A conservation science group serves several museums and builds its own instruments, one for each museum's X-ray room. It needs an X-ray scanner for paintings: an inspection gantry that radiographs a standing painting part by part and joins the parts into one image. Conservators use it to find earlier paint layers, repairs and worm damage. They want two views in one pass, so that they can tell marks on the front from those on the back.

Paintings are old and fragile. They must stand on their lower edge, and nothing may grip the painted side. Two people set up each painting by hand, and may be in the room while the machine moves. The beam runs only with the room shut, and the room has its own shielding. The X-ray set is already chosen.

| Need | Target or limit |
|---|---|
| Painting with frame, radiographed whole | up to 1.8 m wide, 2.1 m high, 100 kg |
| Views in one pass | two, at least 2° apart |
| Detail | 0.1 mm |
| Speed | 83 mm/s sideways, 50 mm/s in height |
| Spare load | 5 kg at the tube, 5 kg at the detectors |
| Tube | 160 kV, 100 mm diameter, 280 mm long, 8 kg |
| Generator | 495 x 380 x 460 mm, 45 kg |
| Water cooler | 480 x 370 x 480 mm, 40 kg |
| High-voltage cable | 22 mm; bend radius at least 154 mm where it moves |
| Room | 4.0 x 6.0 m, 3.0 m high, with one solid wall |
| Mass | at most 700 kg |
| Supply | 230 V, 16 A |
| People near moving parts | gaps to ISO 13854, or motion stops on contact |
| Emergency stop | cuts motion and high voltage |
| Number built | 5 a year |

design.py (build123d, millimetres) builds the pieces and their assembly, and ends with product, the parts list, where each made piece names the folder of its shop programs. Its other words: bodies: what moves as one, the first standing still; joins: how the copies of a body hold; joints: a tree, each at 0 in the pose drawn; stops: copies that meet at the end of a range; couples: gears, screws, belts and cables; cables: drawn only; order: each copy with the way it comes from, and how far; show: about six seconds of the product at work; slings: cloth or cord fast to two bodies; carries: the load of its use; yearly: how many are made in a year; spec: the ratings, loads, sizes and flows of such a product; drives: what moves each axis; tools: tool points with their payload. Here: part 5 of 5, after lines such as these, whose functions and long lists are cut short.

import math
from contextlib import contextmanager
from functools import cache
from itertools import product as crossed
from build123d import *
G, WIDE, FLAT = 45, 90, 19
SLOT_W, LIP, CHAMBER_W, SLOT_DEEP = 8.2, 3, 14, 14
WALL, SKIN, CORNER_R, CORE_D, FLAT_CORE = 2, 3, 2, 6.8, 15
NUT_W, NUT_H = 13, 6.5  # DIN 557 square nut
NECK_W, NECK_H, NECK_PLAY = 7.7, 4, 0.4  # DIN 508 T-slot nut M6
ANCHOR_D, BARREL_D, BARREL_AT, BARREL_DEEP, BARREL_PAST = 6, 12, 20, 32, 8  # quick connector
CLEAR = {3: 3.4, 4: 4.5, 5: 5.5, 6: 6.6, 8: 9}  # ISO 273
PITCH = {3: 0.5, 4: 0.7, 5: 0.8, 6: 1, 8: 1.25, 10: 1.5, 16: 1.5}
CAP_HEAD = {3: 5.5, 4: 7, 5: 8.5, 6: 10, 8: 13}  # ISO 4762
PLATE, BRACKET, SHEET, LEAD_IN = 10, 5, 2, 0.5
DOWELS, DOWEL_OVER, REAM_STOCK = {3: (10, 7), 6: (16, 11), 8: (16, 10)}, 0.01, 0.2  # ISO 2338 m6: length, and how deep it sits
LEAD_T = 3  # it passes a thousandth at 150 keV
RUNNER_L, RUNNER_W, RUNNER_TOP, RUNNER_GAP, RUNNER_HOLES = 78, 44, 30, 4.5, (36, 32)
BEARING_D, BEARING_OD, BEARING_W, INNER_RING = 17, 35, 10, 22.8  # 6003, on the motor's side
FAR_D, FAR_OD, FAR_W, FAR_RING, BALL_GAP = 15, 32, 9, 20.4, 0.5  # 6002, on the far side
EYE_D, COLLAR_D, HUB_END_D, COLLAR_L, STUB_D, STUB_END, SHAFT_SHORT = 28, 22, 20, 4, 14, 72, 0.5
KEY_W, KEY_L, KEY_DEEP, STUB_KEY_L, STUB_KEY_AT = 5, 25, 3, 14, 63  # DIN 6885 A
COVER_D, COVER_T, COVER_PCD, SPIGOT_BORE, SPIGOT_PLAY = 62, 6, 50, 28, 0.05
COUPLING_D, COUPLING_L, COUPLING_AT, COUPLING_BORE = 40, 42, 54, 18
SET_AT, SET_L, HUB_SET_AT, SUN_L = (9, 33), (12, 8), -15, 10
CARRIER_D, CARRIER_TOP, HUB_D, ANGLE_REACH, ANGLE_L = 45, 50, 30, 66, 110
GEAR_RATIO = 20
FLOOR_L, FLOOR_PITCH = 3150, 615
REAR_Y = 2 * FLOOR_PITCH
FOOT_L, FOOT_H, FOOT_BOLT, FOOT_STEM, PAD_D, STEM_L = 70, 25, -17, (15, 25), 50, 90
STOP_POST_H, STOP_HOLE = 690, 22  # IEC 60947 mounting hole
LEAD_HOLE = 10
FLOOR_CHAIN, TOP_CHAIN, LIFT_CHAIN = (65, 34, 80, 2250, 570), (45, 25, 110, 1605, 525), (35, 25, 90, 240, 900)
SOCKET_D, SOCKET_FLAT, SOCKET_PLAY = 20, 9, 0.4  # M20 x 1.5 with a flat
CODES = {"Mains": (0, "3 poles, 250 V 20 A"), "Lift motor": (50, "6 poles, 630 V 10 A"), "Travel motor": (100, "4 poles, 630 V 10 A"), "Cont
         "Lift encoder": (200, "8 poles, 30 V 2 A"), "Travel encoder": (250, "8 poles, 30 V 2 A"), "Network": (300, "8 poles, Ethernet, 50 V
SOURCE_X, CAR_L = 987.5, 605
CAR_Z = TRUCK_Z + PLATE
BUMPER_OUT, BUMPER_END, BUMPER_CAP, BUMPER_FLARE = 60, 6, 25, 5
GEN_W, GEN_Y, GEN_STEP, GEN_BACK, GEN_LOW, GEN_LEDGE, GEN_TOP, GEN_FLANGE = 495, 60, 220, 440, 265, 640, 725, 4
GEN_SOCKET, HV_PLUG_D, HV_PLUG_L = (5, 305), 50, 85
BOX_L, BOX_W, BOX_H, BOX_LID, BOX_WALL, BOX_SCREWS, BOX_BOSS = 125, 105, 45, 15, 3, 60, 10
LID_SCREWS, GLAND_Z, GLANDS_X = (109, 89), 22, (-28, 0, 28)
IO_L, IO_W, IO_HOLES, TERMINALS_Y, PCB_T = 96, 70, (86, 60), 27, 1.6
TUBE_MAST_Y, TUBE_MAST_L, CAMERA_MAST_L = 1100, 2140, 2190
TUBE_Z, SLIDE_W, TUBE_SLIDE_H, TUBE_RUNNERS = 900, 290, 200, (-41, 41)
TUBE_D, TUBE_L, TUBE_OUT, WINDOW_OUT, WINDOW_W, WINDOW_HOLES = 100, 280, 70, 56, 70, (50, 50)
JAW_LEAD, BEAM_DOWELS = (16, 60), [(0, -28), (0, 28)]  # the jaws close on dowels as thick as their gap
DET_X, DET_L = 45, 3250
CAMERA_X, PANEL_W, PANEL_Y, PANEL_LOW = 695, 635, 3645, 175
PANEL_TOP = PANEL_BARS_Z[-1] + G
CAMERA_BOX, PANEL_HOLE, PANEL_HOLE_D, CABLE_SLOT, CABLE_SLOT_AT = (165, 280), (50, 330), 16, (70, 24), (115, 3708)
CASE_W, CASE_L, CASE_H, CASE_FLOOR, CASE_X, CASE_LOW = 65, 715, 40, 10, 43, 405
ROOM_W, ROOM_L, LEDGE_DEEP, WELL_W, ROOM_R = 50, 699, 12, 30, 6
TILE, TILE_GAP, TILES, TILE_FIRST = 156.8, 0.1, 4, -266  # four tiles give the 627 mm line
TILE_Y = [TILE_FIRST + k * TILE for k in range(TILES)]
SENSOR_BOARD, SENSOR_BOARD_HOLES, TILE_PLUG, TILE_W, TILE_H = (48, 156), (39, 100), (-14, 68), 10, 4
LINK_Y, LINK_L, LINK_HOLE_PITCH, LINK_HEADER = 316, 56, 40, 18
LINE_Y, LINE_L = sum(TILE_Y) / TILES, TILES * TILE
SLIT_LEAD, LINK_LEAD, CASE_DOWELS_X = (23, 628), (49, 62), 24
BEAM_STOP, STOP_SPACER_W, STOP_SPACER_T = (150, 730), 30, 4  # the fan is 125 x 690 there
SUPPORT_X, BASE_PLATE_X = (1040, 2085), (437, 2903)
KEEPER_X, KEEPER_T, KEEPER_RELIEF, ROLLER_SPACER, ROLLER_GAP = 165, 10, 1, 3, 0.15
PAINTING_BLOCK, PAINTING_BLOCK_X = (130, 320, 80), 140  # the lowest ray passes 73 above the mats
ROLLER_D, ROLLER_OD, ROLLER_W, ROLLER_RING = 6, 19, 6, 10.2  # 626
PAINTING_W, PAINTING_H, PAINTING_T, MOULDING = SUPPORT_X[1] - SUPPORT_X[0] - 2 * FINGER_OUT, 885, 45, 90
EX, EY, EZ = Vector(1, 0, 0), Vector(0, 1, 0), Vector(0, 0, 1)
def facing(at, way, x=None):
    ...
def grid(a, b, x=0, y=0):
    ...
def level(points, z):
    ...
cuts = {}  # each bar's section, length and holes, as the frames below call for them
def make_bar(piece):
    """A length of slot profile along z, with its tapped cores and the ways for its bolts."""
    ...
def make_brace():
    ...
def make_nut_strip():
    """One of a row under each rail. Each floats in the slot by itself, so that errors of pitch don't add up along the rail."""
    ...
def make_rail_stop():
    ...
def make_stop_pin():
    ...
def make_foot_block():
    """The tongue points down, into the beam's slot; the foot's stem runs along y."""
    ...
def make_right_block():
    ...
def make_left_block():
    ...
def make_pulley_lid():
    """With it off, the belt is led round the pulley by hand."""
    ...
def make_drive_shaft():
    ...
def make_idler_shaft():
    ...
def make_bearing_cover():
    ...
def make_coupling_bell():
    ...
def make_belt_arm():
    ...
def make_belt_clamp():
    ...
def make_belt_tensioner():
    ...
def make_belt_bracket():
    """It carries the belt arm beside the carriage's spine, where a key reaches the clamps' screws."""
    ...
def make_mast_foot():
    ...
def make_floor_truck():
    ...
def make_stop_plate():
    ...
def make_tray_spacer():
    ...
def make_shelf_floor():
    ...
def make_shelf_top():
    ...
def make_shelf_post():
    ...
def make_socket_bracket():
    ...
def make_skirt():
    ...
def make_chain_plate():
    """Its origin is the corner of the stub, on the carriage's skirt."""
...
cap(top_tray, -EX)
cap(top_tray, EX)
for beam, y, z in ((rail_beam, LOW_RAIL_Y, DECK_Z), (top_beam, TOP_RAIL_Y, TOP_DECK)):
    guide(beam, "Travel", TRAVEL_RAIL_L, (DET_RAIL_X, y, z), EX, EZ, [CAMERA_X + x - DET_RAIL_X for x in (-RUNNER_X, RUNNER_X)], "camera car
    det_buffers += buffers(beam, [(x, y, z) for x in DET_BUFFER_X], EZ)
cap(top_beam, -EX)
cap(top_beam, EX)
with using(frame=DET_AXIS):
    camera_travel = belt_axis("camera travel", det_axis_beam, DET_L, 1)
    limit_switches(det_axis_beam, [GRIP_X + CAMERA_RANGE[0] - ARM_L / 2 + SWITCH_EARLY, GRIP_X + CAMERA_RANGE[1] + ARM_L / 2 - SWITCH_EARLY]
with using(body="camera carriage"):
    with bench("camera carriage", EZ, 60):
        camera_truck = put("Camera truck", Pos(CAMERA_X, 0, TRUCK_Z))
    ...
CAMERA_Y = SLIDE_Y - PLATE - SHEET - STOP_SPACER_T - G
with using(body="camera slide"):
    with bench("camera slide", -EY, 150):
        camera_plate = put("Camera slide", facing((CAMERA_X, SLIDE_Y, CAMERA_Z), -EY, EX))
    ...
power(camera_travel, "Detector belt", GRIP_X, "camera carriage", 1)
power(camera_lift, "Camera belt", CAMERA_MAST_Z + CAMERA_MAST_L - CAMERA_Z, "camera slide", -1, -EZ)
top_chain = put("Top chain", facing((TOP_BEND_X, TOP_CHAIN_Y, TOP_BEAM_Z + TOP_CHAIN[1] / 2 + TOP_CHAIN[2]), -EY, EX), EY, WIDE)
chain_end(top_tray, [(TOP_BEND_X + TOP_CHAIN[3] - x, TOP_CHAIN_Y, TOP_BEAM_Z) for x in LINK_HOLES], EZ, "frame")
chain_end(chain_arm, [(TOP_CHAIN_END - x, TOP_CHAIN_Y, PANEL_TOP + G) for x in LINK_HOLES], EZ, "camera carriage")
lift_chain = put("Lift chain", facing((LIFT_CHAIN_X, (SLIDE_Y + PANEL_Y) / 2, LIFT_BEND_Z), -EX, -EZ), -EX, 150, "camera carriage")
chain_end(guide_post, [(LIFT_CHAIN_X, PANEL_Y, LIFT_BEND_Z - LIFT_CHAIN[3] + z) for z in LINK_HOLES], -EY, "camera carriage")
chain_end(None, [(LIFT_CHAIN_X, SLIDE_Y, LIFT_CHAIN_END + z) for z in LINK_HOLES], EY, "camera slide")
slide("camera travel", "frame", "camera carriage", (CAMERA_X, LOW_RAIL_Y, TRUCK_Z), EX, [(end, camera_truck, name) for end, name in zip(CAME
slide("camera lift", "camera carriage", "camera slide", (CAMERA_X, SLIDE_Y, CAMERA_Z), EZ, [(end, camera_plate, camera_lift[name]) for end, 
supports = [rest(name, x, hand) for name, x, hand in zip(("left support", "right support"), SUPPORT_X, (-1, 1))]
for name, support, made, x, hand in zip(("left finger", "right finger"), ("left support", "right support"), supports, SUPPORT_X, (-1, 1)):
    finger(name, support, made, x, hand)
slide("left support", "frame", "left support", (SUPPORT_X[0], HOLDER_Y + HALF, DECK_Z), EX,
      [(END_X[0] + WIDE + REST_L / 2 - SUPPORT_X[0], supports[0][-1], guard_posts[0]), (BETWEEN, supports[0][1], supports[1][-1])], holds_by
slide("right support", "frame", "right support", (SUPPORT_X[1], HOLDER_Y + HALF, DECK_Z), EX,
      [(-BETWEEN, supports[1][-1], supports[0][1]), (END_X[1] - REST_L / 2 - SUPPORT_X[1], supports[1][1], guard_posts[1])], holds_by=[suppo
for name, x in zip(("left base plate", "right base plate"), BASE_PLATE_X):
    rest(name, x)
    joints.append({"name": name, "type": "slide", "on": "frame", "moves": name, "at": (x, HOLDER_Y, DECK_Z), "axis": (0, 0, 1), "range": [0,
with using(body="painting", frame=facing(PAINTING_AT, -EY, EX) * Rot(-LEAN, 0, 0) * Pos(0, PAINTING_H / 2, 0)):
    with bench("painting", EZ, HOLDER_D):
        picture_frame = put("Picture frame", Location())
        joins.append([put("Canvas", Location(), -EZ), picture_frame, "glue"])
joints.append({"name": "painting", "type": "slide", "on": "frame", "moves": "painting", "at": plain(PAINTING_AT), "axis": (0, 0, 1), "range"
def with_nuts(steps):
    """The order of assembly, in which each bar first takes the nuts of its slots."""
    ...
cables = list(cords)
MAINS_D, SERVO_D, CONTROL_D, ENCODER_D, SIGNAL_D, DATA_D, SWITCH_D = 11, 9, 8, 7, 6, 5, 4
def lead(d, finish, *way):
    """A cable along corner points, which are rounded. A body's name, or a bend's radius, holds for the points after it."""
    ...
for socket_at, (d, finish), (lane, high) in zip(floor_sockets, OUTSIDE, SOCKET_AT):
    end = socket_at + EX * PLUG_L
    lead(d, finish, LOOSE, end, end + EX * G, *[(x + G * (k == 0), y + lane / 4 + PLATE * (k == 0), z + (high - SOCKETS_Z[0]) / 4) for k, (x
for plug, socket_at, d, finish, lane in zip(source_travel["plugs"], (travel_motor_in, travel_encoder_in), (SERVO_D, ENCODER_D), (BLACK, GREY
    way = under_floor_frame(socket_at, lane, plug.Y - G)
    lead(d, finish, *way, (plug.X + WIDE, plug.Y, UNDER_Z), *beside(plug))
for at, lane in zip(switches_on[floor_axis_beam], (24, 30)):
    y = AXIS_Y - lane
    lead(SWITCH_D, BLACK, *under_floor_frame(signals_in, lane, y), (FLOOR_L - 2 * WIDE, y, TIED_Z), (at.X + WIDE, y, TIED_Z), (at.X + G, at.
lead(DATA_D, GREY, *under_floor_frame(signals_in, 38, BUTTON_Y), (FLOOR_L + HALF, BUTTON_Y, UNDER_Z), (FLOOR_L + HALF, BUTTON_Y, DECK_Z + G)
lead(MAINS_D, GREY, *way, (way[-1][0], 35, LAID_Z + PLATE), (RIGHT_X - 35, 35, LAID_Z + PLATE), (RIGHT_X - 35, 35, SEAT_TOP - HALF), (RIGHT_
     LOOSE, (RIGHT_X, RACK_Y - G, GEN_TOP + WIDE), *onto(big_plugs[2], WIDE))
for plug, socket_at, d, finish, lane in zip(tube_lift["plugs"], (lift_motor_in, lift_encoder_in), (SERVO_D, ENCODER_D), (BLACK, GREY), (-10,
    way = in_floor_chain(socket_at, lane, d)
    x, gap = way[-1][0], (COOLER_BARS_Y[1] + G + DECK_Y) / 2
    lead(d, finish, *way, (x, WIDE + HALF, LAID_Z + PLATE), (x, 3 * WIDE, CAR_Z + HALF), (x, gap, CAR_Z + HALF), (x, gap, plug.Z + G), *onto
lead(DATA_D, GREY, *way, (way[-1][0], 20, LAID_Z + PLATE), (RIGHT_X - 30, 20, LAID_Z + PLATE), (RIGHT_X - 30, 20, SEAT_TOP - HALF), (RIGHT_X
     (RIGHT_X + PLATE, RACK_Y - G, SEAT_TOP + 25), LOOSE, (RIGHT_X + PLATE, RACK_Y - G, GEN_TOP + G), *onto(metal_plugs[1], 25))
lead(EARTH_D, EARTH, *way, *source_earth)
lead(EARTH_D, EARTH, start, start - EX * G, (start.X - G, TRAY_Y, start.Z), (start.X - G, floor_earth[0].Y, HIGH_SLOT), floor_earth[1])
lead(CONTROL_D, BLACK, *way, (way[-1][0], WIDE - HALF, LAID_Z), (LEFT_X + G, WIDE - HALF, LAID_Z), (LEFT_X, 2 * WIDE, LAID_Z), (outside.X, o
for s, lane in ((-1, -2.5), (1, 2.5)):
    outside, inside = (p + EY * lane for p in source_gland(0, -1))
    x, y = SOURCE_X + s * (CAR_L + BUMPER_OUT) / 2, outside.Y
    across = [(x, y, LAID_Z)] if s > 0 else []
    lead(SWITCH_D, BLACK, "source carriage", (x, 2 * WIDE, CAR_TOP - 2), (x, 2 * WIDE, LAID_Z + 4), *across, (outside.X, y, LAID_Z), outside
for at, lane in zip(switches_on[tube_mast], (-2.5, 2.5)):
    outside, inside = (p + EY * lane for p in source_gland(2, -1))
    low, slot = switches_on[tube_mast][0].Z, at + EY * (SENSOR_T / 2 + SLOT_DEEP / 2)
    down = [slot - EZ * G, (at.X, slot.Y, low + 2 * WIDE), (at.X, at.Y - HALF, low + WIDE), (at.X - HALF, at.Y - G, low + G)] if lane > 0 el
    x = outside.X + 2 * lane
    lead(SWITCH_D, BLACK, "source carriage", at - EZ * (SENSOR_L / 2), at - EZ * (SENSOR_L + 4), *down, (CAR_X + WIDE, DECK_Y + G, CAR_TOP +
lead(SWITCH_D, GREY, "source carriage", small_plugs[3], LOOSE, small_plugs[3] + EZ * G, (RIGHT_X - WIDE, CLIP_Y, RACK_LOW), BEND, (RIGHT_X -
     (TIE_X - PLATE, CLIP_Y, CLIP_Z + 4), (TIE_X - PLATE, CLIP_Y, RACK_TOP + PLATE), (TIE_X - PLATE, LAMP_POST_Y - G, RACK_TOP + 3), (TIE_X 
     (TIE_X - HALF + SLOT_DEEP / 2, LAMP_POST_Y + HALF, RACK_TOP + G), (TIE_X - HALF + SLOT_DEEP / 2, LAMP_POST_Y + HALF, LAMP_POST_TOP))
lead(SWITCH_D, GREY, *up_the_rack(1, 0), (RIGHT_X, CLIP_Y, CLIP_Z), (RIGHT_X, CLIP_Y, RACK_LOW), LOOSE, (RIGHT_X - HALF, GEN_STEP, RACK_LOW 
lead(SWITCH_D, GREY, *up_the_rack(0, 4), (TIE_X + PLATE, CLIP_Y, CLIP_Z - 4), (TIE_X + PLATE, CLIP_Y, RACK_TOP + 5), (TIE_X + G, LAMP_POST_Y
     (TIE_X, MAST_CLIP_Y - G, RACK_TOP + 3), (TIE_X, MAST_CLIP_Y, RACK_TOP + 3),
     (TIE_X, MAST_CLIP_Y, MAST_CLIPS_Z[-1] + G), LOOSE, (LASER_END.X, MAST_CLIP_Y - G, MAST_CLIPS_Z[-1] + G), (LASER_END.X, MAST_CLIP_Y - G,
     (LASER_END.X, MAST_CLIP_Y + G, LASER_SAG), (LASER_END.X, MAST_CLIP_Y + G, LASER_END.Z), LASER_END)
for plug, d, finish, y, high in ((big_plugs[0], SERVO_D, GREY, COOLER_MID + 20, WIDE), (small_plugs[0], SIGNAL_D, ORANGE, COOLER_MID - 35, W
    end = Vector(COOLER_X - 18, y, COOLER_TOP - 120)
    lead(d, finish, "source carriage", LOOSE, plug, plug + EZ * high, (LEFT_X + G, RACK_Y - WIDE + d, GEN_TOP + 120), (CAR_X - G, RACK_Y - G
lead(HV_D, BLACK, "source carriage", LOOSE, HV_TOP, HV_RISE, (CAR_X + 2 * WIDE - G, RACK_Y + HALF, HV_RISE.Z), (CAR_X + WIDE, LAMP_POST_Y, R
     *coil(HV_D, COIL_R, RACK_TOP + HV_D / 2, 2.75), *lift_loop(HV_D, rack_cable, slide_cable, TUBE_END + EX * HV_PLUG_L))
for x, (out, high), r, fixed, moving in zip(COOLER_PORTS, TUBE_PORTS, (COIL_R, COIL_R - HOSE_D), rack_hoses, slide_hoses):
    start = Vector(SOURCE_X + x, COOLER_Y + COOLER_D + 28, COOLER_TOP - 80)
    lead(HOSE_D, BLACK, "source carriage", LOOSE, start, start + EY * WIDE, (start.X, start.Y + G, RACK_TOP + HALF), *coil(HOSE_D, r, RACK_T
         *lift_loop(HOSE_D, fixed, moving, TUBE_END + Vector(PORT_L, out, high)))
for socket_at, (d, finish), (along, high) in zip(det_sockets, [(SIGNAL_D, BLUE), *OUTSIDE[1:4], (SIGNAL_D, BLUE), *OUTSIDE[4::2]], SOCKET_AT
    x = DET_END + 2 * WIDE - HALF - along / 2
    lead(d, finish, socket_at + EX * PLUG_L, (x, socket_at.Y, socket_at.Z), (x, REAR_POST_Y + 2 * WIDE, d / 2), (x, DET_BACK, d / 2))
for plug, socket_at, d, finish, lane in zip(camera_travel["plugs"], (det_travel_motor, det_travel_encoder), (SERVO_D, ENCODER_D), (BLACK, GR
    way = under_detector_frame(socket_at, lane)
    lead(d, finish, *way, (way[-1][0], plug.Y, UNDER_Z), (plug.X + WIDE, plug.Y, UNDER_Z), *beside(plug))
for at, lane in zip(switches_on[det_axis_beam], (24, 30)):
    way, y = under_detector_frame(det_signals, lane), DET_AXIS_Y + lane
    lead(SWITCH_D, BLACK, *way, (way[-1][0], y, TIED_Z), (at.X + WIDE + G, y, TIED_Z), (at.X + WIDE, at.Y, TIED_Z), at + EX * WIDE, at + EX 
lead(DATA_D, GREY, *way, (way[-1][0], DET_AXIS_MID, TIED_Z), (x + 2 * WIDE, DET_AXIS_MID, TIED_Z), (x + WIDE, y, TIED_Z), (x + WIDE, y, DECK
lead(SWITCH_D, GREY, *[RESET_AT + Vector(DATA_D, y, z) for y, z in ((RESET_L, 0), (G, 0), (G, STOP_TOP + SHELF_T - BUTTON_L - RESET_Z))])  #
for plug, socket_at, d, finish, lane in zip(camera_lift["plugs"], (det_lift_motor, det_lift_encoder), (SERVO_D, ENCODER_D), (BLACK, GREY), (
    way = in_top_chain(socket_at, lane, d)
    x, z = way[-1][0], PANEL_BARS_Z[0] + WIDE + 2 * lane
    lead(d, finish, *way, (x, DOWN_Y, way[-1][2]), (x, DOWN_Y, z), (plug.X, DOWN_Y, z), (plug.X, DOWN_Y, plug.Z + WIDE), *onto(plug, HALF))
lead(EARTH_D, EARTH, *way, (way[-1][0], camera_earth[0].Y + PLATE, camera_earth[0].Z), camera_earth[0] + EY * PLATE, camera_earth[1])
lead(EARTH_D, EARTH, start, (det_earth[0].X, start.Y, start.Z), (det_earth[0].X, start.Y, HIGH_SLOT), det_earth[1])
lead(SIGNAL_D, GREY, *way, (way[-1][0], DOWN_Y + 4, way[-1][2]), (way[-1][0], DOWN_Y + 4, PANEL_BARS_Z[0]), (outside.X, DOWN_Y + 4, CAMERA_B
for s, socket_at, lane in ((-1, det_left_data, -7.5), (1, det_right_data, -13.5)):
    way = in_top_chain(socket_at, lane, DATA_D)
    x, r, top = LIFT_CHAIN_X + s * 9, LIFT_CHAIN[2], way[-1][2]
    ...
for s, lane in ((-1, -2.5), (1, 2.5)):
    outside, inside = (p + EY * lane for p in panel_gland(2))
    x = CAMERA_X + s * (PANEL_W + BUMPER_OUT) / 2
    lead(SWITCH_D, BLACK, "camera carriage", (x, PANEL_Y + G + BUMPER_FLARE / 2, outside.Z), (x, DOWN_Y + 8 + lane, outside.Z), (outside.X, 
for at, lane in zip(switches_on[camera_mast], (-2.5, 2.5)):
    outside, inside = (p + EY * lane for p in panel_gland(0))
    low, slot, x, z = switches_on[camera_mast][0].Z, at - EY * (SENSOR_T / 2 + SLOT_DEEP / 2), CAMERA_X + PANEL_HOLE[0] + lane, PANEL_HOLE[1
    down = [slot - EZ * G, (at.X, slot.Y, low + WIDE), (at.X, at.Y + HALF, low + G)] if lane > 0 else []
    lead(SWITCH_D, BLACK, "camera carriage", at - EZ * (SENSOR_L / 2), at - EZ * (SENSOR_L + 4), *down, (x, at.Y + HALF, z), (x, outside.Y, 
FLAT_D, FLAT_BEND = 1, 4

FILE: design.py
for s in (-1, 1):
    inside_case = facing((CAMERA_X + s * CASE_X, CAMERA_Y, CASE_Z), -EY, EX) * Pos(TILE_PLUG[0], 0, LEDGE_Z + PCB_T + 1.5)
    reach, link = TILE_PLUG[1] + 2, LINK_Y - LINK_L / 2 + 5
    runs = [[(0, a + reach, 0), (0, b - reach, 0)] for a, b in zip(TILE_Y, TILE_Y[1:])] + [[(0, TILE_Y[-1] + reach, 0), (0, link, -1)]]
    runs.append([(0, TILE_Y[0] - reach, 0), (0, TILE_Y[0] - reach - 8, 0), (-9, TILE_Y[0] - reach - 8, 4), (-9, link - 10, 4), (-6, link, -1)])
    turn, low = ROOM_L / 2 - 3.3, CASE_SOCKET_Z - LEDGE_Z - PCB_T - 1.5
    runs.append([(-TILE_PLUG[0], y, z) for y, z in ((LINK_Y + LINK_HEADER, 1.5), (turn, 1.5), (turn, low), (ROOM_L / 2, low))])
    for run in runs:
        lead(FLAT_D, "white plastic", "camera slide", FLAT_BEND, *[(inside_case * Pos(p)).position for p in run])


# ---------------------------------------------------------------- the bars, each cut from its section
def make_floor_axis_beam():
    return make_bar("Floor axis beam")


def make_cross_bar():
    return make_bar("Cross bar")


def make_splice():
    return make_bar("Splice")


def make_outer_cross_bar():
    return make_bar("Outer cross bar")


def make_front_floor_beam():
    return make_bar("Front floor beam")


def make_shelf_arm():
    return make_bar("Shelf arm")


def make_rear_floor_beam():
    return make_bar("Rear floor beam")


def make_stop_post():
    return make_bar("Stop post")


def make_chain_tray():
    return make_bar("Chain tray")


def make_shelf_bar():
    return make_bar("Shelf bar")


def make_carriage_end_bar():
    return make_bar("Carriage end bar")


def make_carriage_spine():
    return make_bar("Carriage spine")


def make_carriage_side_bar():
    return make_bar("Carriage side bar")


def make_carriage_post():
    return make_bar("Carriage post")


def make_left_rack_post():
    return make_bar("Left rack post")


def make_generator_rail():
    return make_bar("Generator rail")


def make_generator_seat():
    return make_bar("Generator seat")


def make_right_rack_post():
    return make_bar("Right rack post")


def make_rack_tie():
    return make_bar("Rack tie")


def make_rack_bar():
    return make_bar("Rack bar")


def make_cooler_bar():
    return make_bar("Cooler bar")


def make_tube_mast():
    return make_bar("Tube mast")


def make_lower_mast_tie():
    return make_bar("Lower mast tie")


def make_upper_mast_tie():
    return make_bar("Upper mast tie")


def make_lamp_post():
    return make_bar("Lamp post")


def make_rack_arm():
    return make_bar("Rack arm")


def make_rack_back_bar():
    return make_bar("Rack back bar")


def make_chain_stub():
    return make_bar("Chain stub")


def make_cable_arm():
    return make_bar("Cable arm")


def make_slide_cheek():
    return make_bar("Slide cheek")


def make_detector_axis_beam():
    return make_bar("Detector axis beam")


def make_front_base_bar():
    return make_bar("Front base bar")


def make_holder_beam():
    return make_bar("Holder beam")


def make_rail_beam():
    return make_bar("Rail beam")


def make_rear_base_bar():
    return make_bar("Rear base bar")


def make_rear_post():
    return make_bar("Rear post")


def make_detector_stop_post():
    return make_bar("Detector stop post")


def make_side_bar():
    return make_bar("Side bar")


def make_guard_post():
    return make_bar("Guard post")


def make_guard_bar():
    return make_bar("Guard bar")


def make_middle_post():
    return make_bar("Middle post")


def make_top_beam():
    return make_bar("Top beam")


def make_wall_stay():
    return make_bar("Wall stay")


def make_top_tray():
    return make_bar("Top tray")


def make_panel_upright():
    return make_bar("Panel upright")


def make_panel_bar():
    return make_bar("Panel bar")


def make_top_panel_bar():
    return make_bar("Top panel bar")


def make_chain_guide_post():
    return make_bar("Chain guide post")


def make_camera_mast():
    return make_bar("Camera mast")


def make_panel_tie():
    return make_bar("Panel tie")


def make_chain_arm():
    return make_bar("Chain arm")


def make_camera_bar():
    return make_bar("Camera bar")


def make_rest_bar():
    return make_bar("Rest bar")


def make_rest_side():
    return make_bar("Rest side")


def make_holder_post():
    return make_bar("Holder post")


def make_left_brace_post():
    return make_bar("Left brace post")


def make_short_brace_post():
    return make_bar("Short brace post")


def make_brace_tie():
    return make_bar("Brace tie")


def make_brace_arm():
    return make_bar("Brace arm")


def make_right_brace_post():
    return make_bar("Right brace post")


def copies(name, shape):
    return [place * shape for place in places[name]]


if __name__ == "__main__":
    assembly = Compound(children=[
        *copies("Floor axis beam", make_floor_axis_beam()),  # Floor axis beam
        *copies("Cross bar", make_cross_bar()),  # Cross bar
        *copies("Connector barrel", make_connector_barrel()),  # Connector barrel
        *copies("Connector", make_connector()),  # Connector
        *copies("Splice", make_splice()),  # Splice
        *copies("Outer cross bar", make_outer_cross_bar()),  # Outer cross bar
        *copies("Front floor beam", make_front_floor_beam()),  # Front floor beam
        *copies("Shelf arm", make_shelf_arm()),  # Shelf arm
        *copies("Rear floor beam", make_rear_floor_beam()),  # Rear floor beam
        *copies("Foot block", make_foot_block()),  # Foot block
        *copies("Levelling foot", make_levelling_foot()),  # Levelling foot
        *copies("Stop post", make_stop_post()),  # Stop post
        *copies("Post grommet", make_grommet(LEAD_HOLE, SKIN, DATA_D)),  # Post grommet
        *copies("Stop plate", make_stop_plate()),  # Stop plate
        *copies("Stop button", make_stop_button()),  # Stop button
        *copies("Nut strip", make_nut_strip()),  # Nut strip
        *copies("Travel rail", make_travel_rail()),  # Travel rail
        *copies("Runner", make_runner()),  # Runner
        *copies("Rail stop", make_rail_stop()),  # Rail stop
        *copies("Stop pin", make_stop_pin()),  # Stop pin
        *copies("Buffer", make_buffer()),  # Buffer
        *copies("Left block", make_left_block()),  # Left block
        *copies("Bearing outer ring", make_ring(INNER_RING + BALL_GAP, BEARING_OD, BEARING_W)),  # Bearing outer ring
        *copies("Bearing inner ring", make_ring(BEARING_D, INNER_RING, BEARING_W)),  # Bearing inner ring
        *copies("Far bearing outer ring", make_ring(FAR_RING + BALL_GAP, FAR_OD, FAR_W)),  # Far bearing outer ring
        *copies("Far bearing inner ring", make_ring(FAR_D, FAR_RING, FAR_W)),  # Far bearing inner ring
        *copies("Pulley", make_pulley()),  # Pulley
        *copies("Idler shaft", make_idler_shaft()),  # Idler shaft
        *copies("Shaft washer", make_ring(CLEAR[6], HUB_END_D, WASHER_T)),  # Shaft washer

        *copies("Bearing cover", make_bearing_cover()),  # Bearing cover
        *copies("Right block", make_right_block()),  # Right block
        *copies("Drive shaft", make_drive_shaft()),  # Drive shaft
        *copies("Key 5x25", make_key(KEY_L)),  # Key 5x25
        *copies("Key 5x14", make_key(STUB_KEY_L)),  # Key 5x14
        *copies("Limit switch", make_limit_switch()),  # Limit switch
        *copies("Tray spacer", make_tray_spacer()),  # Tray spacer
        *copies("Chain tray", make_chain_tray()),  # Chain tray
        *copies("Earth lug", make_earth_lug()),  # Earth lug
        *copies("Shelf bar", make_shelf_bar()),  # Shelf bar
        *copies("Shelf floor", make_shelf_floor()),  # Shelf floor
        *copies("Shelf post", make_shelf_post()),  # Shelf post
        *copies("Socket bracket", make_socket_bracket()),  # Socket bracket
        *copies("Mains socket", make_panel_socket("Mains")),  # Mains socket
        *copies("Lift motor socket", make_panel_socket("Lift motor")),  # Lift motor socket
        *copies("Travel motor socket", make_panel_socket("Travel motor")),  # Travel motor socket
        *copies("Control socket", make_panel_socket("Control")),  # Control socket
        *copies("Lift encoder socket", make_panel_socket("Lift encoder")),  # Lift encoder socket
        *copies("Travel encoder socket", make_panel_socket("Travel encoder")),  # Travel encoder socket
        *copies("Network socket", make_panel_socket("Network")),  # Network socket
        *copies("Mains plug", make_cable_plug("Mains")),  # Mains plug
        *copies("Lift motor plug", make_cable_plug("Lift motor")),  # Lift motor plug
        *copies("Travel motor plug", make_cable_plug("Travel motor")),  # Travel motor plug
        *copies("Control plug", make_cable_plug("Control")),  # Control plug
        *copies("Lift encoder plug", make_cable_plug("Lift encoder")),  # Lift encoder plug
        *copies("Travel encoder plug", make_cable_plug("Travel encoder")),  # Travel encoder plug
        *copies("Network plug", make_cable_plug("Network")),  # Network plug
        *copies("Shelf top", make_shelf_top()),  # Shelf top
        *copies("Floor truck", make_floor_truck()),  # Floor truck
        *copies("Carriage end bar", make_carriage_end_bar()),  # Carriage end bar
        *copies("Carriage spine", make_carriage_spine()),  # Carriage spine
        *copies("Carriage side bar", make_carriage_side_bar()),  # Carriage side bar
        *copies("Carriage safety edge", make_safety_edge(REAR_Y - WIDE, WIDE + BUMPER_END)),  # Carriage safety edge
        *copies("Belt bracket", make_belt_bracket()),  # Belt bracket
        *copies("Belt arm", make_belt_arm()),  # Belt arm
        *copies("Belt clamp", make_belt_clamp()),  # Belt clamp
        *copies("Belt tensioner", make_belt_tensioner()),  # Belt tensioner
        *copies("Washer M5", make_ring(5.3, 10, 1)),  # Washer M5
        *copies("Carriage post", make_carriage_post()),  # Carriage post
        *copies("Left rack post", make_left_rack_post()),  # Left rack post
        *copies("Generator rail", make_generator_rail()),  # Generator rail
        *copies("Generator seat", make_generator_seat()),  # Generator seat
        *copies("Right rack post", make_right_rack_post()),  # Right rack post
        *copies("Rack tie", make_rack_tie()),  # Rack tie
        *copies("Rack bar", make_rack_bar()),  # Rack bar
        *copies("Cooler bar", make_cooler_bar()),  # Cooler bar
        *copies("Deck", make_deck()),  # Deck
        *copies("Tube mast", make_tube_mast()),  # Tube mast
        *copies("Lower mast tie", make_lower_mast_tie()),  # Lower mast tie
        *copies("Upper mast tie", make_upper_mast_tie()),  # Upper mast tie
        *copies("Lift rail", make_lift_rail()),  # Lift rail
        *copies("Mast foot", make_mast_foot()),  # Mast foot
        *copies("Lamp post", make_lamp_post()),  # Lamp post
        *copies("Signal lamp", make_signal_lamp()),  # Signal lamp
        *copies("Rack arm", make_rack_arm()),  # Rack arm
        *copies("Rack back bar", make_rack_back_bar()),  # Rack back bar
        *copies("Cable clamp", make_cable_clamp()),  # Cable clamp
        *copies("Hose clamp", make_hose_clamp()),  # Hose clamp
        *copies("Cable clip", make_cable_clip()),  # Cable clip
        *copies("Skirt", make_skirt()),  # Skirt
        *copies("Chain stub", make_chain_stub()),  # Chain stub
        *copies("Chain plate", make_chain_plate()),  # Chain plate
        *copies("Tube slide", make_tube_slide()),  # Tube slide
        *copies("Slide cheek", make_slide_cheek()),  # Slide cheek
        *copies("Handle", make_handle()),  # Handle
        *copies("Tube saddle", make_tube_saddle()),  # Tube saddle
        *copies("Cable arm", make_cable_arm()),  # Cable arm
        *copies("X-ray tube", make_tube()),  # X-ray tube
        *copies("Saddle cap", make_saddle_cap()),  # Saddle cap
        *copies("High-voltage plug", make_hv_plug()),  # High-voltage plug
        *copies("Line laser", make_laser()),  # Line laser
        *copies("Collimator", make_collimator()),  # Collimator
        *copies("Jaw", make_jaw()),  # Jaw
        *copies("Jaw lead", make_slab(*JAW_LEAD, LEAD_T)),  # Jaw lead
        *copies("Hood lid", make_hood_lid()),  # Hood lid
        *copies("Hood", make_hood()),  # Hood
        *copies("Floor belt", make_belt(FLOOR_L)),  # Floor belt
        *copies("Pulley lid", make_pulley_lid()),  # Pulley lid
        *copies("Coupling bell", make_coupling_bell()),  # Coupling bell
        *copies("Travel gearbox", make_gearbox(False)),  # Travel gearbox
        *copies("Travel output", make_gear_output(False)),  # Travel output
        *copies("Travel input", make_gear_input(False)),  # Travel input
        *copies("Travel stator", make_stator()),  # Travel stator
        *copies("Travel rotor", make_rotor(False)),  # Travel rotor
        *copies("Travel encoder", make_encoder()),  # Travel encoder
        *copies("Coupling", make_coupling()),  # Coupling
        *copies("Tube belt", make_belt(TUBE_MAST_L)),  # Tube belt
        *copies("Lift gearbox", make_gearbox(True)),  # Lift gearbox
        *copies("Lift output", make_gear_output(True)),  # Lift output
        *copies("Lift input", make_gear_input(True)),  # Lift input
        *copies("Lift stator", make_stator()),  # Lift stator
        *copies("Lift rotor", make_rotor(True)),  # Lift rotor
        *copies("Lift brake", make_brake()),  # Lift brake
        *copies("Lift encoder", make_encoder()),  # Lift encoder
        *copies("Cooler", make_cooler()),  # Cooler
        *copies("Generator", make_generator()),  # Generator
        *copies("Power plug", make_round_plug(*PLUG_SIZES[0], GEN_PLUGS[0][1])),  # Power plug
        *copies("Signal plug", make_round_plug(*PLUG_SIZES[1], GEN_PLUGS[1][1])),  # Signal plug
        *copies("Data plug", make_round_plug(*PLUG_SIZES[2], GEN_PLUGS[2][1])),  # Data plug
        *copies("Junction box", make_box()),  # Junction box
        *copies("Cable gland", make_gland(9)),  # Cable gland
        *copies("Interlock board", make_interlock_board()),  # Interlock board
        *copies("Box lid", make_box_lid()),  # Box lid
        *copies("Floor chain", make_chain(*FLOOR_CHAIN, False)),  # Floor chain
        *copies("Detector axis beam", make_detector_axis_beam()),  # Detector axis beam
        *copies("Front base bar", make_front_base_bar()),  # Front base bar
        *copies("Holder beam", make_holder_beam()),  # Holder beam
        *copies("Rail beam", make_rail_beam()),  # Rail beam
        *copies("Rear base bar", make_rear_base_bar()),  # Rear base bar
        *copies("Rear post", make_rear_post()),  # Rear post
        *copies("Detector stop post", make_detector_stop_post()),  # Detector stop post
        *copies("Reset button", make_reset_button()),  # Reset button
        *copies("Side bar", make_side_bar()),  # Side bar
        *copies("Guard post", make_guard_post()),  # Guard post
        *copies("Guard bar", make_guard_bar()),  # Guard bar
        *copies("Side panel", make_side_panel()),  # Side panel
        *copies("Brace", make_brace()),  # Brace
        *copies("Brace strap", make_brace_strap()),  # Brace strap
        *copies("Middle post", make_middle_post()),  # Middle post
        *copies("Top beam", make_top_beam()),  # Top beam
        *copies("Wall stay", make_wall_stay()),  # Wall stay
        *copies("Wall plate", make_wall_plate()),  # Wall plate
        *copies("Top tray", make_top_tray()),  # Top tray
        *copies("Camera truck", make_camera_truck()),  # Camera truck
        *copies("Panel upright", make_panel_upright()),  # Panel upright
        *copies("Panel bar", make_panel_bar()),  # Panel bar
        *copies("Top panel bar", make_top_panel_bar()),  # Top panel bar
        *copies("Panel safety edge", make_safety_edge(PANEL_TOP - CAR_Z)),  # Panel safety edge
        *copies("Chain guide post", make_chain_guide_post()),  # Chain guide post
        *copies("Back panel", make_back_panel()),  # Back panel
        *copies("Panel grommet", make_grommet(PANEL_HOLE_D, SHEET, 10)),  # Panel grommet
        *copies("Blanking plug", make_blanking_plug()),  # Blanking plug
        *copies("Terminal board", make_terminal_board()),  # Terminal board
        *copies("Top truck", make_top_truck()),  # Top truck
        *copies("Slot grommet", make_slot_grommet()),  # Slot grommet
        *copies("Camera mast", make_camera_mast()),  # Camera mast
        *copies("Panel tie", make_panel_tie()),  # Panel tie
        *copies("Chain arm", make_chain_arm()),  # Chain arm
        *copies("Camera slide", make_camera_slide()),  # Camera slide
        *copies("Stop carrier", make_stop_carrier()),  # Stop carrier
        *copies("Beam stop", make_slab(*BEAM_STOP, LEAD_T)),  # Beam stop
        *copies("Stop spacer", make_stop_spacer()),  # Stop spacer
        *copies("Camera bar", make_camera_bar()),  # Camera bar
        *copies("Slide end", make_slide_end()),  # Slide end
        *copies("Camera case", make_camera_case()),  # Camera case
        *copies("Camera socket", make_camera_socket()),  # Camera socket
        *copies("Camera plug", make_camera_plug()),  # Camera plug
        *copies("Sensor board", make_sensor_board()),  # Sensor board
        *copies("Line sensor", make_slab(TILE_W, TILE - TILE_GAP, TILE_H)),  # Line sensor
        *copies("Camera link", make_camera_link()),  # Camera link
        *copies("Slit plate", make_slit_plate()),  # Slit plate
        *copies("Slit lead", make_slab(*SLIT_LEAD, LEAD_T)),  # Slit lead
        *copies("Link lead", make_slab(*LINK_LEAD, LEAD_T)),  # Link lead
        *copies("Camera window", make_camera_window()),  # Camera window
        *copies("Camera front", make_camera_front()),  # Camera front
        *copies("Detector belt", make_belt(DET_L)),  # Detector belt
        *copies("Camera belt", make_belt(CAMERA_MAST_L)),  # Camera belt
        *copies("Top chain", make_chain(*TOP_CHAIN, False)),  # Top chain
        *copies("Lift chain", make_chain(*LIFT_CHAIN, True)),  # Lift chain
        *copies("Rest bar", make_rest_bar()),  # Rest bar
        *copies("Rest side", make_rest_side()),  # Rest side
        *copies("Rest plate", make_rest_plate()),  # Rest plate
        *copies("Support mat", make_support_mat()),  # Support mat
        *copies("Holder post", make_holder_post()),  # Holder post
        *copies("Left brace post", make_left_brace_post()),  # Left brace post
        *copies("Short brace post", make_short_brace_post()),  # Short brace post
        *copies("Brace tie", make_brace_tie()),  # Brace tie
        *copies("Brace arm", make_brace_arm()),  # Brace arm
        *copies("Glide", make_glide()),  # Glide
        *copies("Rest clamp", make_rest_clamp()),  # Rest clamp
        *copies("Short lever", make_lever(16)),  # Short lever
        *copies("Rest keeper", make_rest_keeper()),  # Rest keeper
        *copies("Roller spacer", make_ring(ROLLER_D + SPIGOT_PLAY, CAP_HEAD[6], ROLLER_SPACER)),  # Roller spacer
        *copies("Roller outer ring", make_ring(ROLLER_RING + BALL_GAP, ROLLER_OD, ROLLER_W)),  # Roller outer ring
        *copies("Roller inner ring", make_ring(ROLLER_D, ROLLER_RING, ROLLER_W)),  # Roller inner ring
        *copies("Right brace post", make_right_brace_post()),  # Right brace post
        *copies("Finger slider", make_finger_slider()),  # Finger slider
        *copies("Finger", make_finger()),  # Finger
        *copies("Finger sleeve", make_finger_sleeve()),  # Finger sleeve
        *copies("Long lever", make_lever(25)),  # Long lever
        *copies("Base mat", make_base_mat()),  # Base mat
        *copies("Painting block", make_slab(*PAINTING_BLOCK)),  # Painting block
        *copies("Painting strap", make_painting_strap()),  # Painting strap
        *copies("Picture frame", make_picture_frame()),  # Picture frame
        *copies("Canvas", make_slab(PAINTING_W - 2 * MOULDING + 18, PAINTING_H - 2 * MOULDING + 18, 18)),  # Canvas
        *copies("Button screw M3x10", make_button_screw(3, 10)),  # Button screw M3x10
        *copies("Button screw M4x8", make_button_screw(4, 8)),  # Button screw M4x8
        *copies("Button screw M5x12", make_button_screw(5, 12)),  # Button screw M5x12
        *copies("Button screw M5x16", make_button_screw(5, 16)),  # Button screw M5x16
        *copies("Button screw M5x20", make_button_screw(5, 20)),  # Button screw M5x20
        *copies("Button screw M6x12", make_button_screw(6, 12)),  # Button screw M6x12
        *copies("Button screw M6x16", make_button_screw(6, 16)),  # Button screw M6x16
        *copies("Button screw M6x20", make_button_screw(6, 20)),  # Button screw M6x20
        *copies("Cap screw M4x12", make_cap_screw(4, 12)),  # Cap screw M4x12
        *copies("Cap screw M4x16", make_cap_screw(4, 16)),  # Cap screw M4x16
        *copies("Cap screw M4x55", make_cap_screw(4, 55)),  # Cap screw M4x55
        *copies("Cap screw M5x16", make_cap_screw(5, 16)),  # Cap screw M5x16
        *copies("Cap screw M5x20", make_cap_screw(5, 20)),  # Cap screw M5x20
        *copies("Cap screw M5x25", make_cap_screw(5, 25)),  # Cap screw M5x25
        *copies("Cap screw M5x30", make_cap_screw(5, 30)),  # Cap screw M5x30
        *copies("Cap screw M5x80", make_cap_screw(5, 80)),  # Cap screw M5x80
        *copies("Cap screw M6x16", make_cap_screw(6, 16)),  # Cap screw M6x16
        *copies("Cap screw M6x20", make_cap_screw(6, 20)),  # Cap screw M6x20
        *copies("Cap screw M6x25", make_cap_screw(6, 25)),  # Cap screw M6x25
        *copies("Cap screw M6x30", make_cap_screw(6, 30)),  # Cap screw M6x30
        *copies("Cap screw M6x45", make_cap_screw(6, 45)),  # Cap screw M6x45
        *copies("Cap screw M6x80", make_cap_screw(6, 80)),  # Cap screw M6x80
        *copies("Cap screw M8x100", make_cap_screw(8, 100)),  # Cap screw M8x100
        *copies("Cap screw M8x16", make_cap_screw(8, 16)),  # Cap screw M8x16
        *copies("Cap screw M8x20", make_cap_screw(8, 20)),  # Cap screw M8x20
        *copies("Cap screw M8x25", make_cap_screw(8, 25)),  # Cap screw M8x25
        *copies("Cap screw M8x35", make_cap_screw(8, 35)),  # Cap screw M8x35
        *copies("Cap screw M8x40", make_cap_screw(8, 40)),  # Cap screw M8x40
        *copies("Cap screw M8x45", make_cap_screw(8, 45)),  # Cap screw M8x45
        *copies("Cap screw M8x55", make_cap_screw(8, 55)),  # Cap screw M8x55
        *copies("Clinch nut M4", make_clinch_nut()),  # Clinch nut M4
        *copies("Diamond pin 6x16", make_diamond_pin()),  # Diamond pin 6x16
        *copies("Dowel 3x10", make_dowel(3)),  # Dowel 3x10
        *copies("Dowel 6x16", make_dowel(6)),  # Dowel 6x16
        *copies("Dowel 8x16", make_dowel(8)),  # Dowel 8x16
        *copies("End cap 45x19", make_end_cap(45, 19)),  # End cap 45x19
        *copies("End cap 45x45", make_end_cap(45, 45)),  # End cap 45x45
        *copies("End cap 90x45", make_end_cap(90, 45)),  # End cap 90x45
        *copies("End cap 90x90", make_end_cap(90, 90)),  # End cap 90x90
        *copies("Gland nut", make_hex_nut(16, 22, 5)),  # Gland nut
        *copies("Lock nut M10", make_hex_nut(10, 16, 8.4)),  # Lock nut M10
        *copies("Nut M5", make_hex_nut(5, 8, 4.7)),  # Nut M5
        *copies("Nut M6", make_hex_nut(6, 10, 5.2)),  # Nut M6
        *copies("Panel nut", make_hex_nut(STOP_HOLE, 27, 4)),  # Panel nut
        *copies("Set screw M5x12", make_set_screw(5, 12)),  # Set screw M5x12
        *copies("Set screw M5x8", make_set_screw(5, 8)),  # Set screw M5x8
        *copies("Slot nut M4", make_slot_nut(4)),  # Slot nut M4
        *copies("Slot nut M5", make_slot_nut(5)),  # Slot nut M5
        *copies("Slot nut M6", make_slot_nut(6)),  # Slot nut M6
        *copies("Slot nut M8", make_slot_nut(8)),  # Slot nut M8
        *copies("Socket nut", make_hex_nut(SOCKET_D, 24, 4)),  # Socket nut
        *copies("Sunk screw M4x16", make_sunk_screw(4, 16)),  # Sunk screw M4x16
        *copies("Sunk screw M5x16", make_sunk_screw(5, 16)),  # Sunk screw M5x16
        *copies("Sunk screw M6x25", make_sunk_screw(6, 25)),  # Sunk screw M6x25
        *copies("Sunk screw M8x25", make_sunk_screw(8, 25)),  # Sunk screw M8x25
        *copies("Sunk screw M8x50", make_sunk_screw(8, 50)),  # Sunk screw M8x50
        *copies("T-slot nut", make_t_slot_nut()),  # T-slot nut
    ])


# ---------------------------------------------------------------- the product
PROFILE, BLOCK_ALLOY, SHEET_ALLOY = "aluminium 6063-T6", "aluminium 6061-T6", "aluminium 5052-H32"
SILVER, LIGHT_GREY, DARK_GREY, MAT_GREY = "aluminium", "#c3c6c9 paint", "#62656a plastic", "#41444b rubber"


def made(material, finish, *names):
    return {name: {"folder": name.lower().replace(" ", "_"), "material": material, "finish": finish} for name in names}


def thread(d, start, end, male=False, pitch=None):
    return {"male": male, "d": d, "pitch": pitch or PITCH.get(d, 1.5), "from": plain(start), "to": plain(end)}


def stud(d, length):
    return [thread(d, (0, 0, 0), (0, 0, -length), True)]


def taps(d, points, way, deep):
    return [thread(d, p, Vector(p) + way * deep) for p in points]


def bought(name, material, finish, grams=None, threads=None, **more):
    return {"bought": name, "material": material, "finish": finish, **({"grams": grams} if grams else {}), **({"threads": threads} if threads else {}), **more}


def drive_pieces(kind, gearbox, motor):
    seat = motor_seat(kind == "Lift")
    flange = [thread(5, (seat * Pos(x, y, 0)).position, (seat * Pos(x, y, -MOTOR_TAP)).position) for x, y in MOTOR_HOLES]
    return {f"{kind} gearbox": bought(gearbox, BLOCK_ALLOY, SILVER, 1500 if kind == "Lift" else 800, flange),
            f"{kind} output": bought(gearbox, "steel C45", "steel", 400), f"{kind} input": bought(gearbox, "steel C45", "steel", 150, taps(5, [(0, -STUB_D / 2, HUB_SET_AT)], -EY, (HUB_D - STUB_D) / 2)),
            f"{kind} stator": bought(motor, BLOCK_ALLOY, "#8f9296 paint", 850), f"{kind} rotor": bought(motor, "steel C45", "steel", 350),
            f"{kind} encoder": bought(motor, "PA6-GF30", "black plastic", 150)}


def lead_sheet(w, h):
    return bought(f"lead sheet {LEAD_T} mm, painted, cut to {w} x {h}", "lead", "#b4b7ba paint", round(w * h * LEAD_T * LEAD_DENSITY))


LEAD_DENSITY = 0.0113  # g/mm3
SERVO = "AC servo motor 230 V 200 W 0.64 N m 3000 rpm with absolute encoder"
GUIDE, STANDARDS = "linear guide size 20, rail with runner blocks", {"Cap": "ISO4762", "Button": "ISO7380", "Sunk": "ISO10642", "Set": "ISO4026"}
# Screws that clamp less than their diameter are bought with a polyamide patch on the thread, DIN 267-28
LOCKED = ("Button screw M4x8", "Button screw M6x12", "Cap screw M8x25")
pieces = {
    **made(PROFILE, SILVER, *cuts, "Brace"),
    **made(BLOCK_ALLOY, SILVER, "Rail stop", "Stop pin", "Foot block", "Left block", "Right block", "Bearing cover", "Coupling bell", "Belt arm", "Belt bracket", "Mast foot", "Floor truck", "Camera truck", "Top truck",
           "Tray spacer", "Shelf post", "Chain plate", "Tube slide", "Tube saddle", "Saddle cap", "Brace strap", "Wall plate", "Camera slide", "Rest plate", "Rest clamp", "Rest keeper", "Finger slider", "Stop spacer"),
    **made(BLOCK_ALLOY, "black aluminium", "Slide end", "Camera case"),
    **made(SHEET_ALLOY, SILVER, "Shelf floor", "Shelf top", "Socket bracket", "Skirt", "Deck", "Hood", "Hood lid", "Side panel", "Pulley lid", "Stop carrier"),
    **made(SHEET_ALLOY, LIGHT_GREY, "Back panel"),
    **made(SHEET_ALLOY, "#e6c21e paint", "Stop plate"),
    **made(SHEET_ALLOY, "black aluminium", "Camera front"),
    **made("mild steel S235", "steel", "Nut strip"),
    **made("mild steel S235", "zinc steel", "Belt clamp", "Belt tensioner"),
    **made("steel C45", "blackened steel", "Drive shaft", "Idler shaft"),
    **made("brass C360", "brass", "Collimator"),
    **made("brass C260", "brass", "Jaw", "Slit plate"),
    **made("acetal (POM)", "black plastic", "Glide", "Finger"),
    **made("rubber", MAT_GREY, "Base mat", "Support mat"),
    **made("FR4", "green plastic", "Sensor board", "Interlock board", "Terminal board"),
    **{name: {"bought": f"{STANDARDS[name.split()[0]]} {name.split()[-1]}" + " with thread lock patch" * (name in LOCKED), "finish": "zinc steel"} for name in places if " screw M" in name},
    **{f"Slot nut M{d}": bought(f"slot nut M{d} for slot 8", "mild steel S235", "zinc steel", threads=taps(d, [(0, 0, 0)], -EZ, NUT_H)) for d in (4, 5, 6, 8)},
    **{name: bought(f"{name.lower()} for slot profile", "PA6-GF30", DARK_GREY) for name in places if name.startswith("End cap")},
    "Lock nut M10": {"bought": "ISO4032 M10"}, "Nut M6": {"bought": "ISO4032 M6"}, "Nut M5": {"bought": "ISO4032 M5"}, "Clinch nut M4": {"bought": "CLINCH M4"},
    **{f"{name} {ring} ring": {"bought": f"BEARING {size}"} for name, size in (("Bearing", 6003), ("Far bearing", 6002), ("Roller", 626)) for ring in ("inner", "outer")},
    **{f"Dowel {d}x{length}": {"bought": f"ISO2338 {d}x{length}"} for d, (length, _) in DOWELS.items()},
    "Diamond pin 6x16": bought("diamond locating pin 6 x 16, shank m6, head g6, hardened and ground", "bearing steel 100Cr6", "steel"),
    "Finger sleeve": bought("compression sleeve for M5, 5.5 x 8 x 12.5", "mild steel S235", "zinc steel"),
    "Roller spacer": bought("spacer ring 6 x 10 x 3", "mild steel S235", "zinc steel"),
    "Cable gland": bought("cable gland M16 x 1.5", "PA6", "#a9acb0 plastic", threads=stud(16, 8)),
    "Camera socket": bought("panel socket M12, X-coded, with pigtail and latching plug", "zinc", "chrome", 20, stud(16, CASE_WALL) + [thread(12, (0, 0, 3), (0, 0, CAMERA_SOCKET_L), True, 1)]),
    "Camera plug": bought("angled cable plug M12, X-coded, with coupling nut", "zinc", "chrome", 35, [thread(12, (0, 0, 5), (0, 0, CAMERA_SOCKET_L), pitch=1)]),
    "Blanking plug": bought("blanking plug M16 x 1.5", "PA6", "#a9acb0 plastic", threads=stud(16, 8)),
    "Post grommet": bought("rubber grommet 5 x 10", "rubber", "black rubber"), "Panel grommet": bought("rubber grommet 10 x 16", "rubber", "black rubber"),
    "Slot grommet": bought("oblong rubber grommet 70 x 24", "rubber", "black rubber"),
    "Connector": bought("anchor of a quick connector for slot 8", "steel C45", "zinc steel", threads=[thread(ANCHOR_D, (0, 0, -LIP), (0, 0, -LIP - BARREL_AT - BARREL_PAST), True)]),
    "Connector barrel": bought("barrel of a quick connector for slot 8, with its cone screw", "steel C45", "zinc steel", threads=taps(ANCHOR_D, [(BARREL_D / 2, 0, 0)], -EX, BARREL_D)),
    "Earth lug": bought("earth ring terminal M6 for 4 mm2, with toothed contact washer", "copper", "zinc steel"),
    "Gland nut": bought("lock nut M16 x 1.5", "PA6", "#a9acb0 plastic", threads=taps(16, [(0, 0, 0)], EZ, 5)), "Washer M5": {"bought": "ISO7089 M5"},
    "Panel nut": bought("panel nut M22 x 1.5", "brass CW617N", "chrome", threads=taps(22, [(0, 0, 0)], EZ, 4)),
    "Socket nut": bought("panel nut M20 x 1.5", "brass CW617N", "chrome", threads=taps(SOCKET_D, [(0, 0, 0)], EZ, 4)),
    "Cable clamp": bought("block clamp DIN 3015-1 for 22 mm, with cover plate", "PP", "black plastic", 45), "Hose clamp": bought("twin block clamp DIN 3015-3 for 14 mm, with cover plate", "PP", "black plastic", 50),
    "Shaft washer": bought("shaft end washer 6.6 x 20 x 2", "mild steel S235", "zinc steel"),
    "Key 5x25": bought("parallel key DIN 6885 A 5 x 5 x 25", "steel C45", "steel"), "Key 5x14": bought("parallel key DIN 6885 A 5 x 5 x 14", "steel C45", "steel"),

    "Levelling foot": bought("levelling foot M10, pad 50", "mild steel S235", "#7d8084 plastic", 110, [thread(10, (0, 0, 24), (0, 0, STEM_L), True)]),
    "Buffer": bought("rubber sleeve 21 x 30 x 38", "rubber", "black rubber"),
    "Handle": bought("bridge handle 120", "PA6-GF30", "black plastic"), "Cable clip": bought("cable clip for slot 8", "PA6", DARK_GREY),
    "Short lever": bought("clamping lever M6 x 16", "zinc", "black paint", 70, stud(6, 16)), "Long lever": bought("clamping lever M6 x 25", "zinc", "black paint", 75, stud(6, 25)),
    "T-slot nut": bought("T-slot nut DIN 508 M6 for slot 8", "steel C45", "blackened steel", threads=taps(6, [(0, 0, NECK_H)], -EZ, NECK_H + NUT_H)),
    "Travel rail": bought(GUIDE, "bearing steel 100Cr6", "steel", 6300), "Lift rail": bought(GUIDE, "bearing steel 100Cr6", "steel", 4600),
    "Runner": bought(GUIDE, "bearing steel 100Cr6", "steel", 320, taps(5, level(grid(*RUNNER_HOLES), RUNNER_TOP), -EZ, RUNNER_TAP)),
    "Pulley": bought("timing pulley HTD 5M, 31 teeth, bore 17 with keyway", BLOCK_ALLOY, SILVER),
    **{name: bought("open timing belt HTD 5M-25, polyurethane with steel cord", "rubber", "#c9cbc8 rubber") for name in ("Floor belt", "Detector belt", "Tube belt", "Camera belt")},
    "Coupling": bought("elastomer coupling with keyed hubs, 14 to 14, 17 N m, 34 N m at most", BLOCK_ALLOY, SILVER, 130, taps(5, [(0, -STUB_D / 2, z) for z in SET_AT], -EY, (COUPLING_D - STUB_D) / 2)),
    **drive_pieces("Travel", f"planetary gearbox size 60, {GEAR_RATIO}:1", SERVO),
    **drive_pieces("Lift", f"angle planetary gearbox size 60, {GEAR_RATIO}:1", SERVO + " and 24 V brake"),
    "Lift brake": bought(SERVO + " and 24 V brake", "steel C45", "#8f9296 paint", 450),
    "Limit switch": bought("two-wire inductive limit switch 24 V, normally closed, 4 mm range, 2.5 V drop", "PBT-GF30", DARK_GREY, 25),
    **{name: bought(f"energy chain {size[0]} x {size[1]} R{size[2]}", "PA6-GF30", "#26272b plastic") for name, size in (("Floor chain", FLOOR_CHAIN), ("Top chain", TOP_CHAIN), ("Lift chain", LIFT_CHAIN))},
    "Carriage safety edge": bought("contact safety edge 24 V with 8.2 k end resistor and end caps", "rubber", "#2c2e32 rubber", 1400),
    "Panel safety edge": bought("contact safety edge 24 V with 8.2 k end resistor and end caps, long", "rubber", "#2c2e32 rubber", 1350),
    "Stop button": bought("emergency stop button 22 mm, two break contacts 24 V 3 A", "PA6", "#d0301e plastic", 60, stud(22, 14)),
    "Signal lamp": bought("X-ray warning lamp 24 V 3 W LED", "PC", "#dedcd2 plastic", 180, stud(8, STUD_L)),
    "Reset button": bought("reset button 16 mm, one make contact 24 V 1 A", "PA6", "#a9acb0 plastic", 15, stud(16, 10)),
    **{f"{kind} socket": bought(f"round panel socket M20 with potted leads, keyed at {angle} degrees, {rating}", "zinc", "chrome", 50,
                                stud(SOCKET_D, SOCKET_REACH) + [thread(SOCKET_D, (0, 0, 3), (0, 0, SOCKET_REACH), True)]) for kind, (angle, rating) in CODES.items()},
    **{f"{kind} plug": bought(f"round cable plug with coupling nut, keyed at {angle} degrees, {rating}", "zinc", "chrome", 90,
                              [thread(SOCKET_D, (0, 0, 4), (0, 0, SOCKET_REACH))]) for kind, (angle, rating) in CODES.items()},
    "Power plug": bought("keyed round power plug 250 V 16 A", "PA6-GF30", "#2c2e32 plastic", 90, stud(28, PLUG_THREAD)),
    "Signal plug": bought("keyed round signal plug M16", "PA6-GF30", "#2c2e32 plastic", 35, stud(16, PLUG_THREAD)),
    "Data plug": bought("keyed round data plug M12", "zinc", "chrome", 40, stud(12, PLUG_THREAD)),
    "High-voltage plug": bought("high-voltage plug R24 160 kV", BLOCK_ALLOY, SILVER, 500, stud(36, 2 * PLUG_THREAD)),
    "Junction box": bought("junction box 125 x 105 x 60 for dry rooms", "PC", "#c3c6c9 plastic", None,
                           taps(3, level(grid(*IO_HOLES), BOX_WALL + BOX_BOSS), -EZ, BOX_BOSS) + taps(4, level(grid(*LID_SCREWS), BOX_H), -EZ, 12)),
    "Box lid": bought("lid for junction box 125 x 105", "PC", "#c3c6c9 plastic"),
    "Generator": bought("X-ray generator 160 kV 1.6 kW, 230 V 2 kW, fused, earthed case, with two interlock circuits and a monitored lamp output", "steel DC01", LIGHT_GREY, 45000,
                        [t for points, d in GEN_PLUGS for t in taps(d, level(points, GEN_LEDGE), -EZ, PLUG_THREAD + 2)] + taps(36, [(*GEN_SOCKET, GEN_TOP)], -EZ, 2 * PLUG_THREAD + 2)),
    "Cooler": bought("water cooler for 2 kW of heat, 230 V 600 W, with pump, fan, flow switch and hose couplings, earthed case", "steel DC01", LIGHT_GREY, 40000),
    "X-ray tube": bought("water-cooled X-ray tube 160 kV in its shield", "stainless steel 304", "steel", 8000,
                         taps(5, level(grid(*WINDOW_HOLES), WINDOW_OUT), -EZ, WINDOW_TAP) + taps(36, [(TUBE_L / 2, 0, 0)], -EX, 2 * PLUG_THREAD + 2)),
    "Line laser": bought("line laser 24 V 1 mW", BLOCK_ALLOY, SILVER, 200),
    "Beam stop": lead_sheet(*BEAM_STOP), "Jaw lead": lead_sheet(*JAW_LEAD), "Slit lead": lead_sheet(*SLIT_LEAD), "Link lead": lead_sheet(*LINK_LEAD),
    "Line sensor": bought("photodiode line with scintillator, 156.7 mm, pixels of about 0.085 mm, 3.3 V", "glass", "white plastic", 12),
    "Camera link": bought("camera controller module with Ethernet, 24 V 3 W", "FR4", "green plastic", 25),
    "Camera window": bought("carbon fibre sheet 1 mm", "carbon fibre", "black plastic", 35),
    "Painting block": bought("pine block 130 x 320 x 80, varnished, with rubber on top", "pine", "#a9783c paint"),
    "Painting strap": bought("webbing strap 25 mm x 1 m, with eyelet and cam buckle", "PA6", "black plastic"),
    "Picture frame": bought("picture frame", "pine", "#a9783c paint", 4500, prop=True), "Canvas": bought("painting on its stretcher", "pine", "#4d3c26 paint", 1200, prop=True),
}
SCAN_FROM, SCAN_TO, STRIPS_Z = SUPPORT_X[0] + WIDE, SUPPORT_X[1] + 2 * WIDE, (540, 1000)


def aim(x, z, seconds):
    """Tube and cameras face each other at that place."""
    return {"move": {"source travel": x - SOURCE_X, "camera travel": x - CAMERA_X, "tube lift": z - TUBE_Z, "camera lift": z - CASE_Z - LINE_Y}, "seconds": seconds}


product = {
    "name": "Scanner", "yearly": 5,
    "pieces": pieces, "bodies": bodies, "joins": joins, "joints": joints, "stops": stops, "couples": couples, "drives": drives,
    "tools": [{"on": tube_plate, "at": (SOURCE_X, TUBE_Y + WINDOW_OUT, TUBE_Z), "payload_kg": 5},  # filters and a larger collimator, beside the tube as drawn
              {"on": camera_plate, "at": (CAMERA_X, CAMERA_Y - CASE_H, CASE_Z), "payload_kg": 5}],  # longer cameras than those drawn
    "slings": [[floor_chain, "frame", "source carriage"], [top_chain, "frame", "camera carriage"], [lift_chain, "camera carriage", "camera slide"]],
    # The controller stands in a cabinet of its own, with main switch, key switch, breakers, four 200 W servo drivers, the 24 V supply,
    # the two-channel safety relay and the evaluators of the safety edges. Each cable from it has a coded socket of its own.
    # 230 V mains on a 16 A breaker: mains socket, floor chain, generator (9 A), and from it the cooler (3 A) and the tube (160 kV 10 mA).
    # Earth, 4 mm2: from the sockets to a stud on each frame and each carriage; the tube's shield by the screen of its cable.
    # Ethernet sets and fires the generator: network socket, floor chain, data plug.
    # 325 V servo bus, 1.5 A a motor and 2.1 A at the peak: one driver, one motor socket and one screened 1.5 mm2 cable for each motor.
    # 24 V 0.5 A brake outputs: a pair in each lift motor's cable. 5 V 0.2 A encoders: their own sockets and cables, to their drivers.
    # 24 V 2 A signals, on the control sockets: travel limit switches, stop buttons and the reset button go straight there. Lift limit
    # switches, safety edges and laser go to the carriages' interlock and terminal boards, and from there through the chains.
    # Each limit switch has a wire of its own to its driver's input, and bars that direction only: the axis can always be driven off it.
    # Each safety edge has a pair of its own to an evaluator, which reads its end resistor, and so finds a short and a break.
    # Both channels of the stop buttons, the evaluators, the room's door and the key switch lie in the safety relay's inputs. Its outputs cut
    # the drivers' torque and the brakes' supply, and feed K1 and K2 on the interlock board, each of which closes one of the generator's two
    # interlock circuits. Their break contacts are read back before a reset. A stop cuts the high voltage, and the cooler runs on.
    # 24 V 3 W warning lamp: from the generator's lamp output, which bars the high voltage if the lamp draws no current.
    # 24 V 0.3 A for each camera: in its blue Ethernet cable, from its network socket.
    "cables": cables,
    "order": with_nuts(order),
    "show": [aim(SCAN_FROM, STRIPS_Z[0], 0.8), {**aim(SCAN_TO, STRIPS_Z[0], 2), "steady": True}, aim(SCAN_TO, STRIPS_Z[1], 0.8), {**aim(SCAN_FROM, STRIPS_Z[1], 2), "steady": True},
             aim(SOURCE_X, TUBE_Z, 0.8)],
    "carries": [{"on": [support["block"] for support in supports], "newtons": 1000}],
    # Both units stand on their own feet. The stays' plates are anchored to the wall as well, and the wall is left out
    "spec": {"grams": 630000, "volts": 230, "watts": 3600},
}
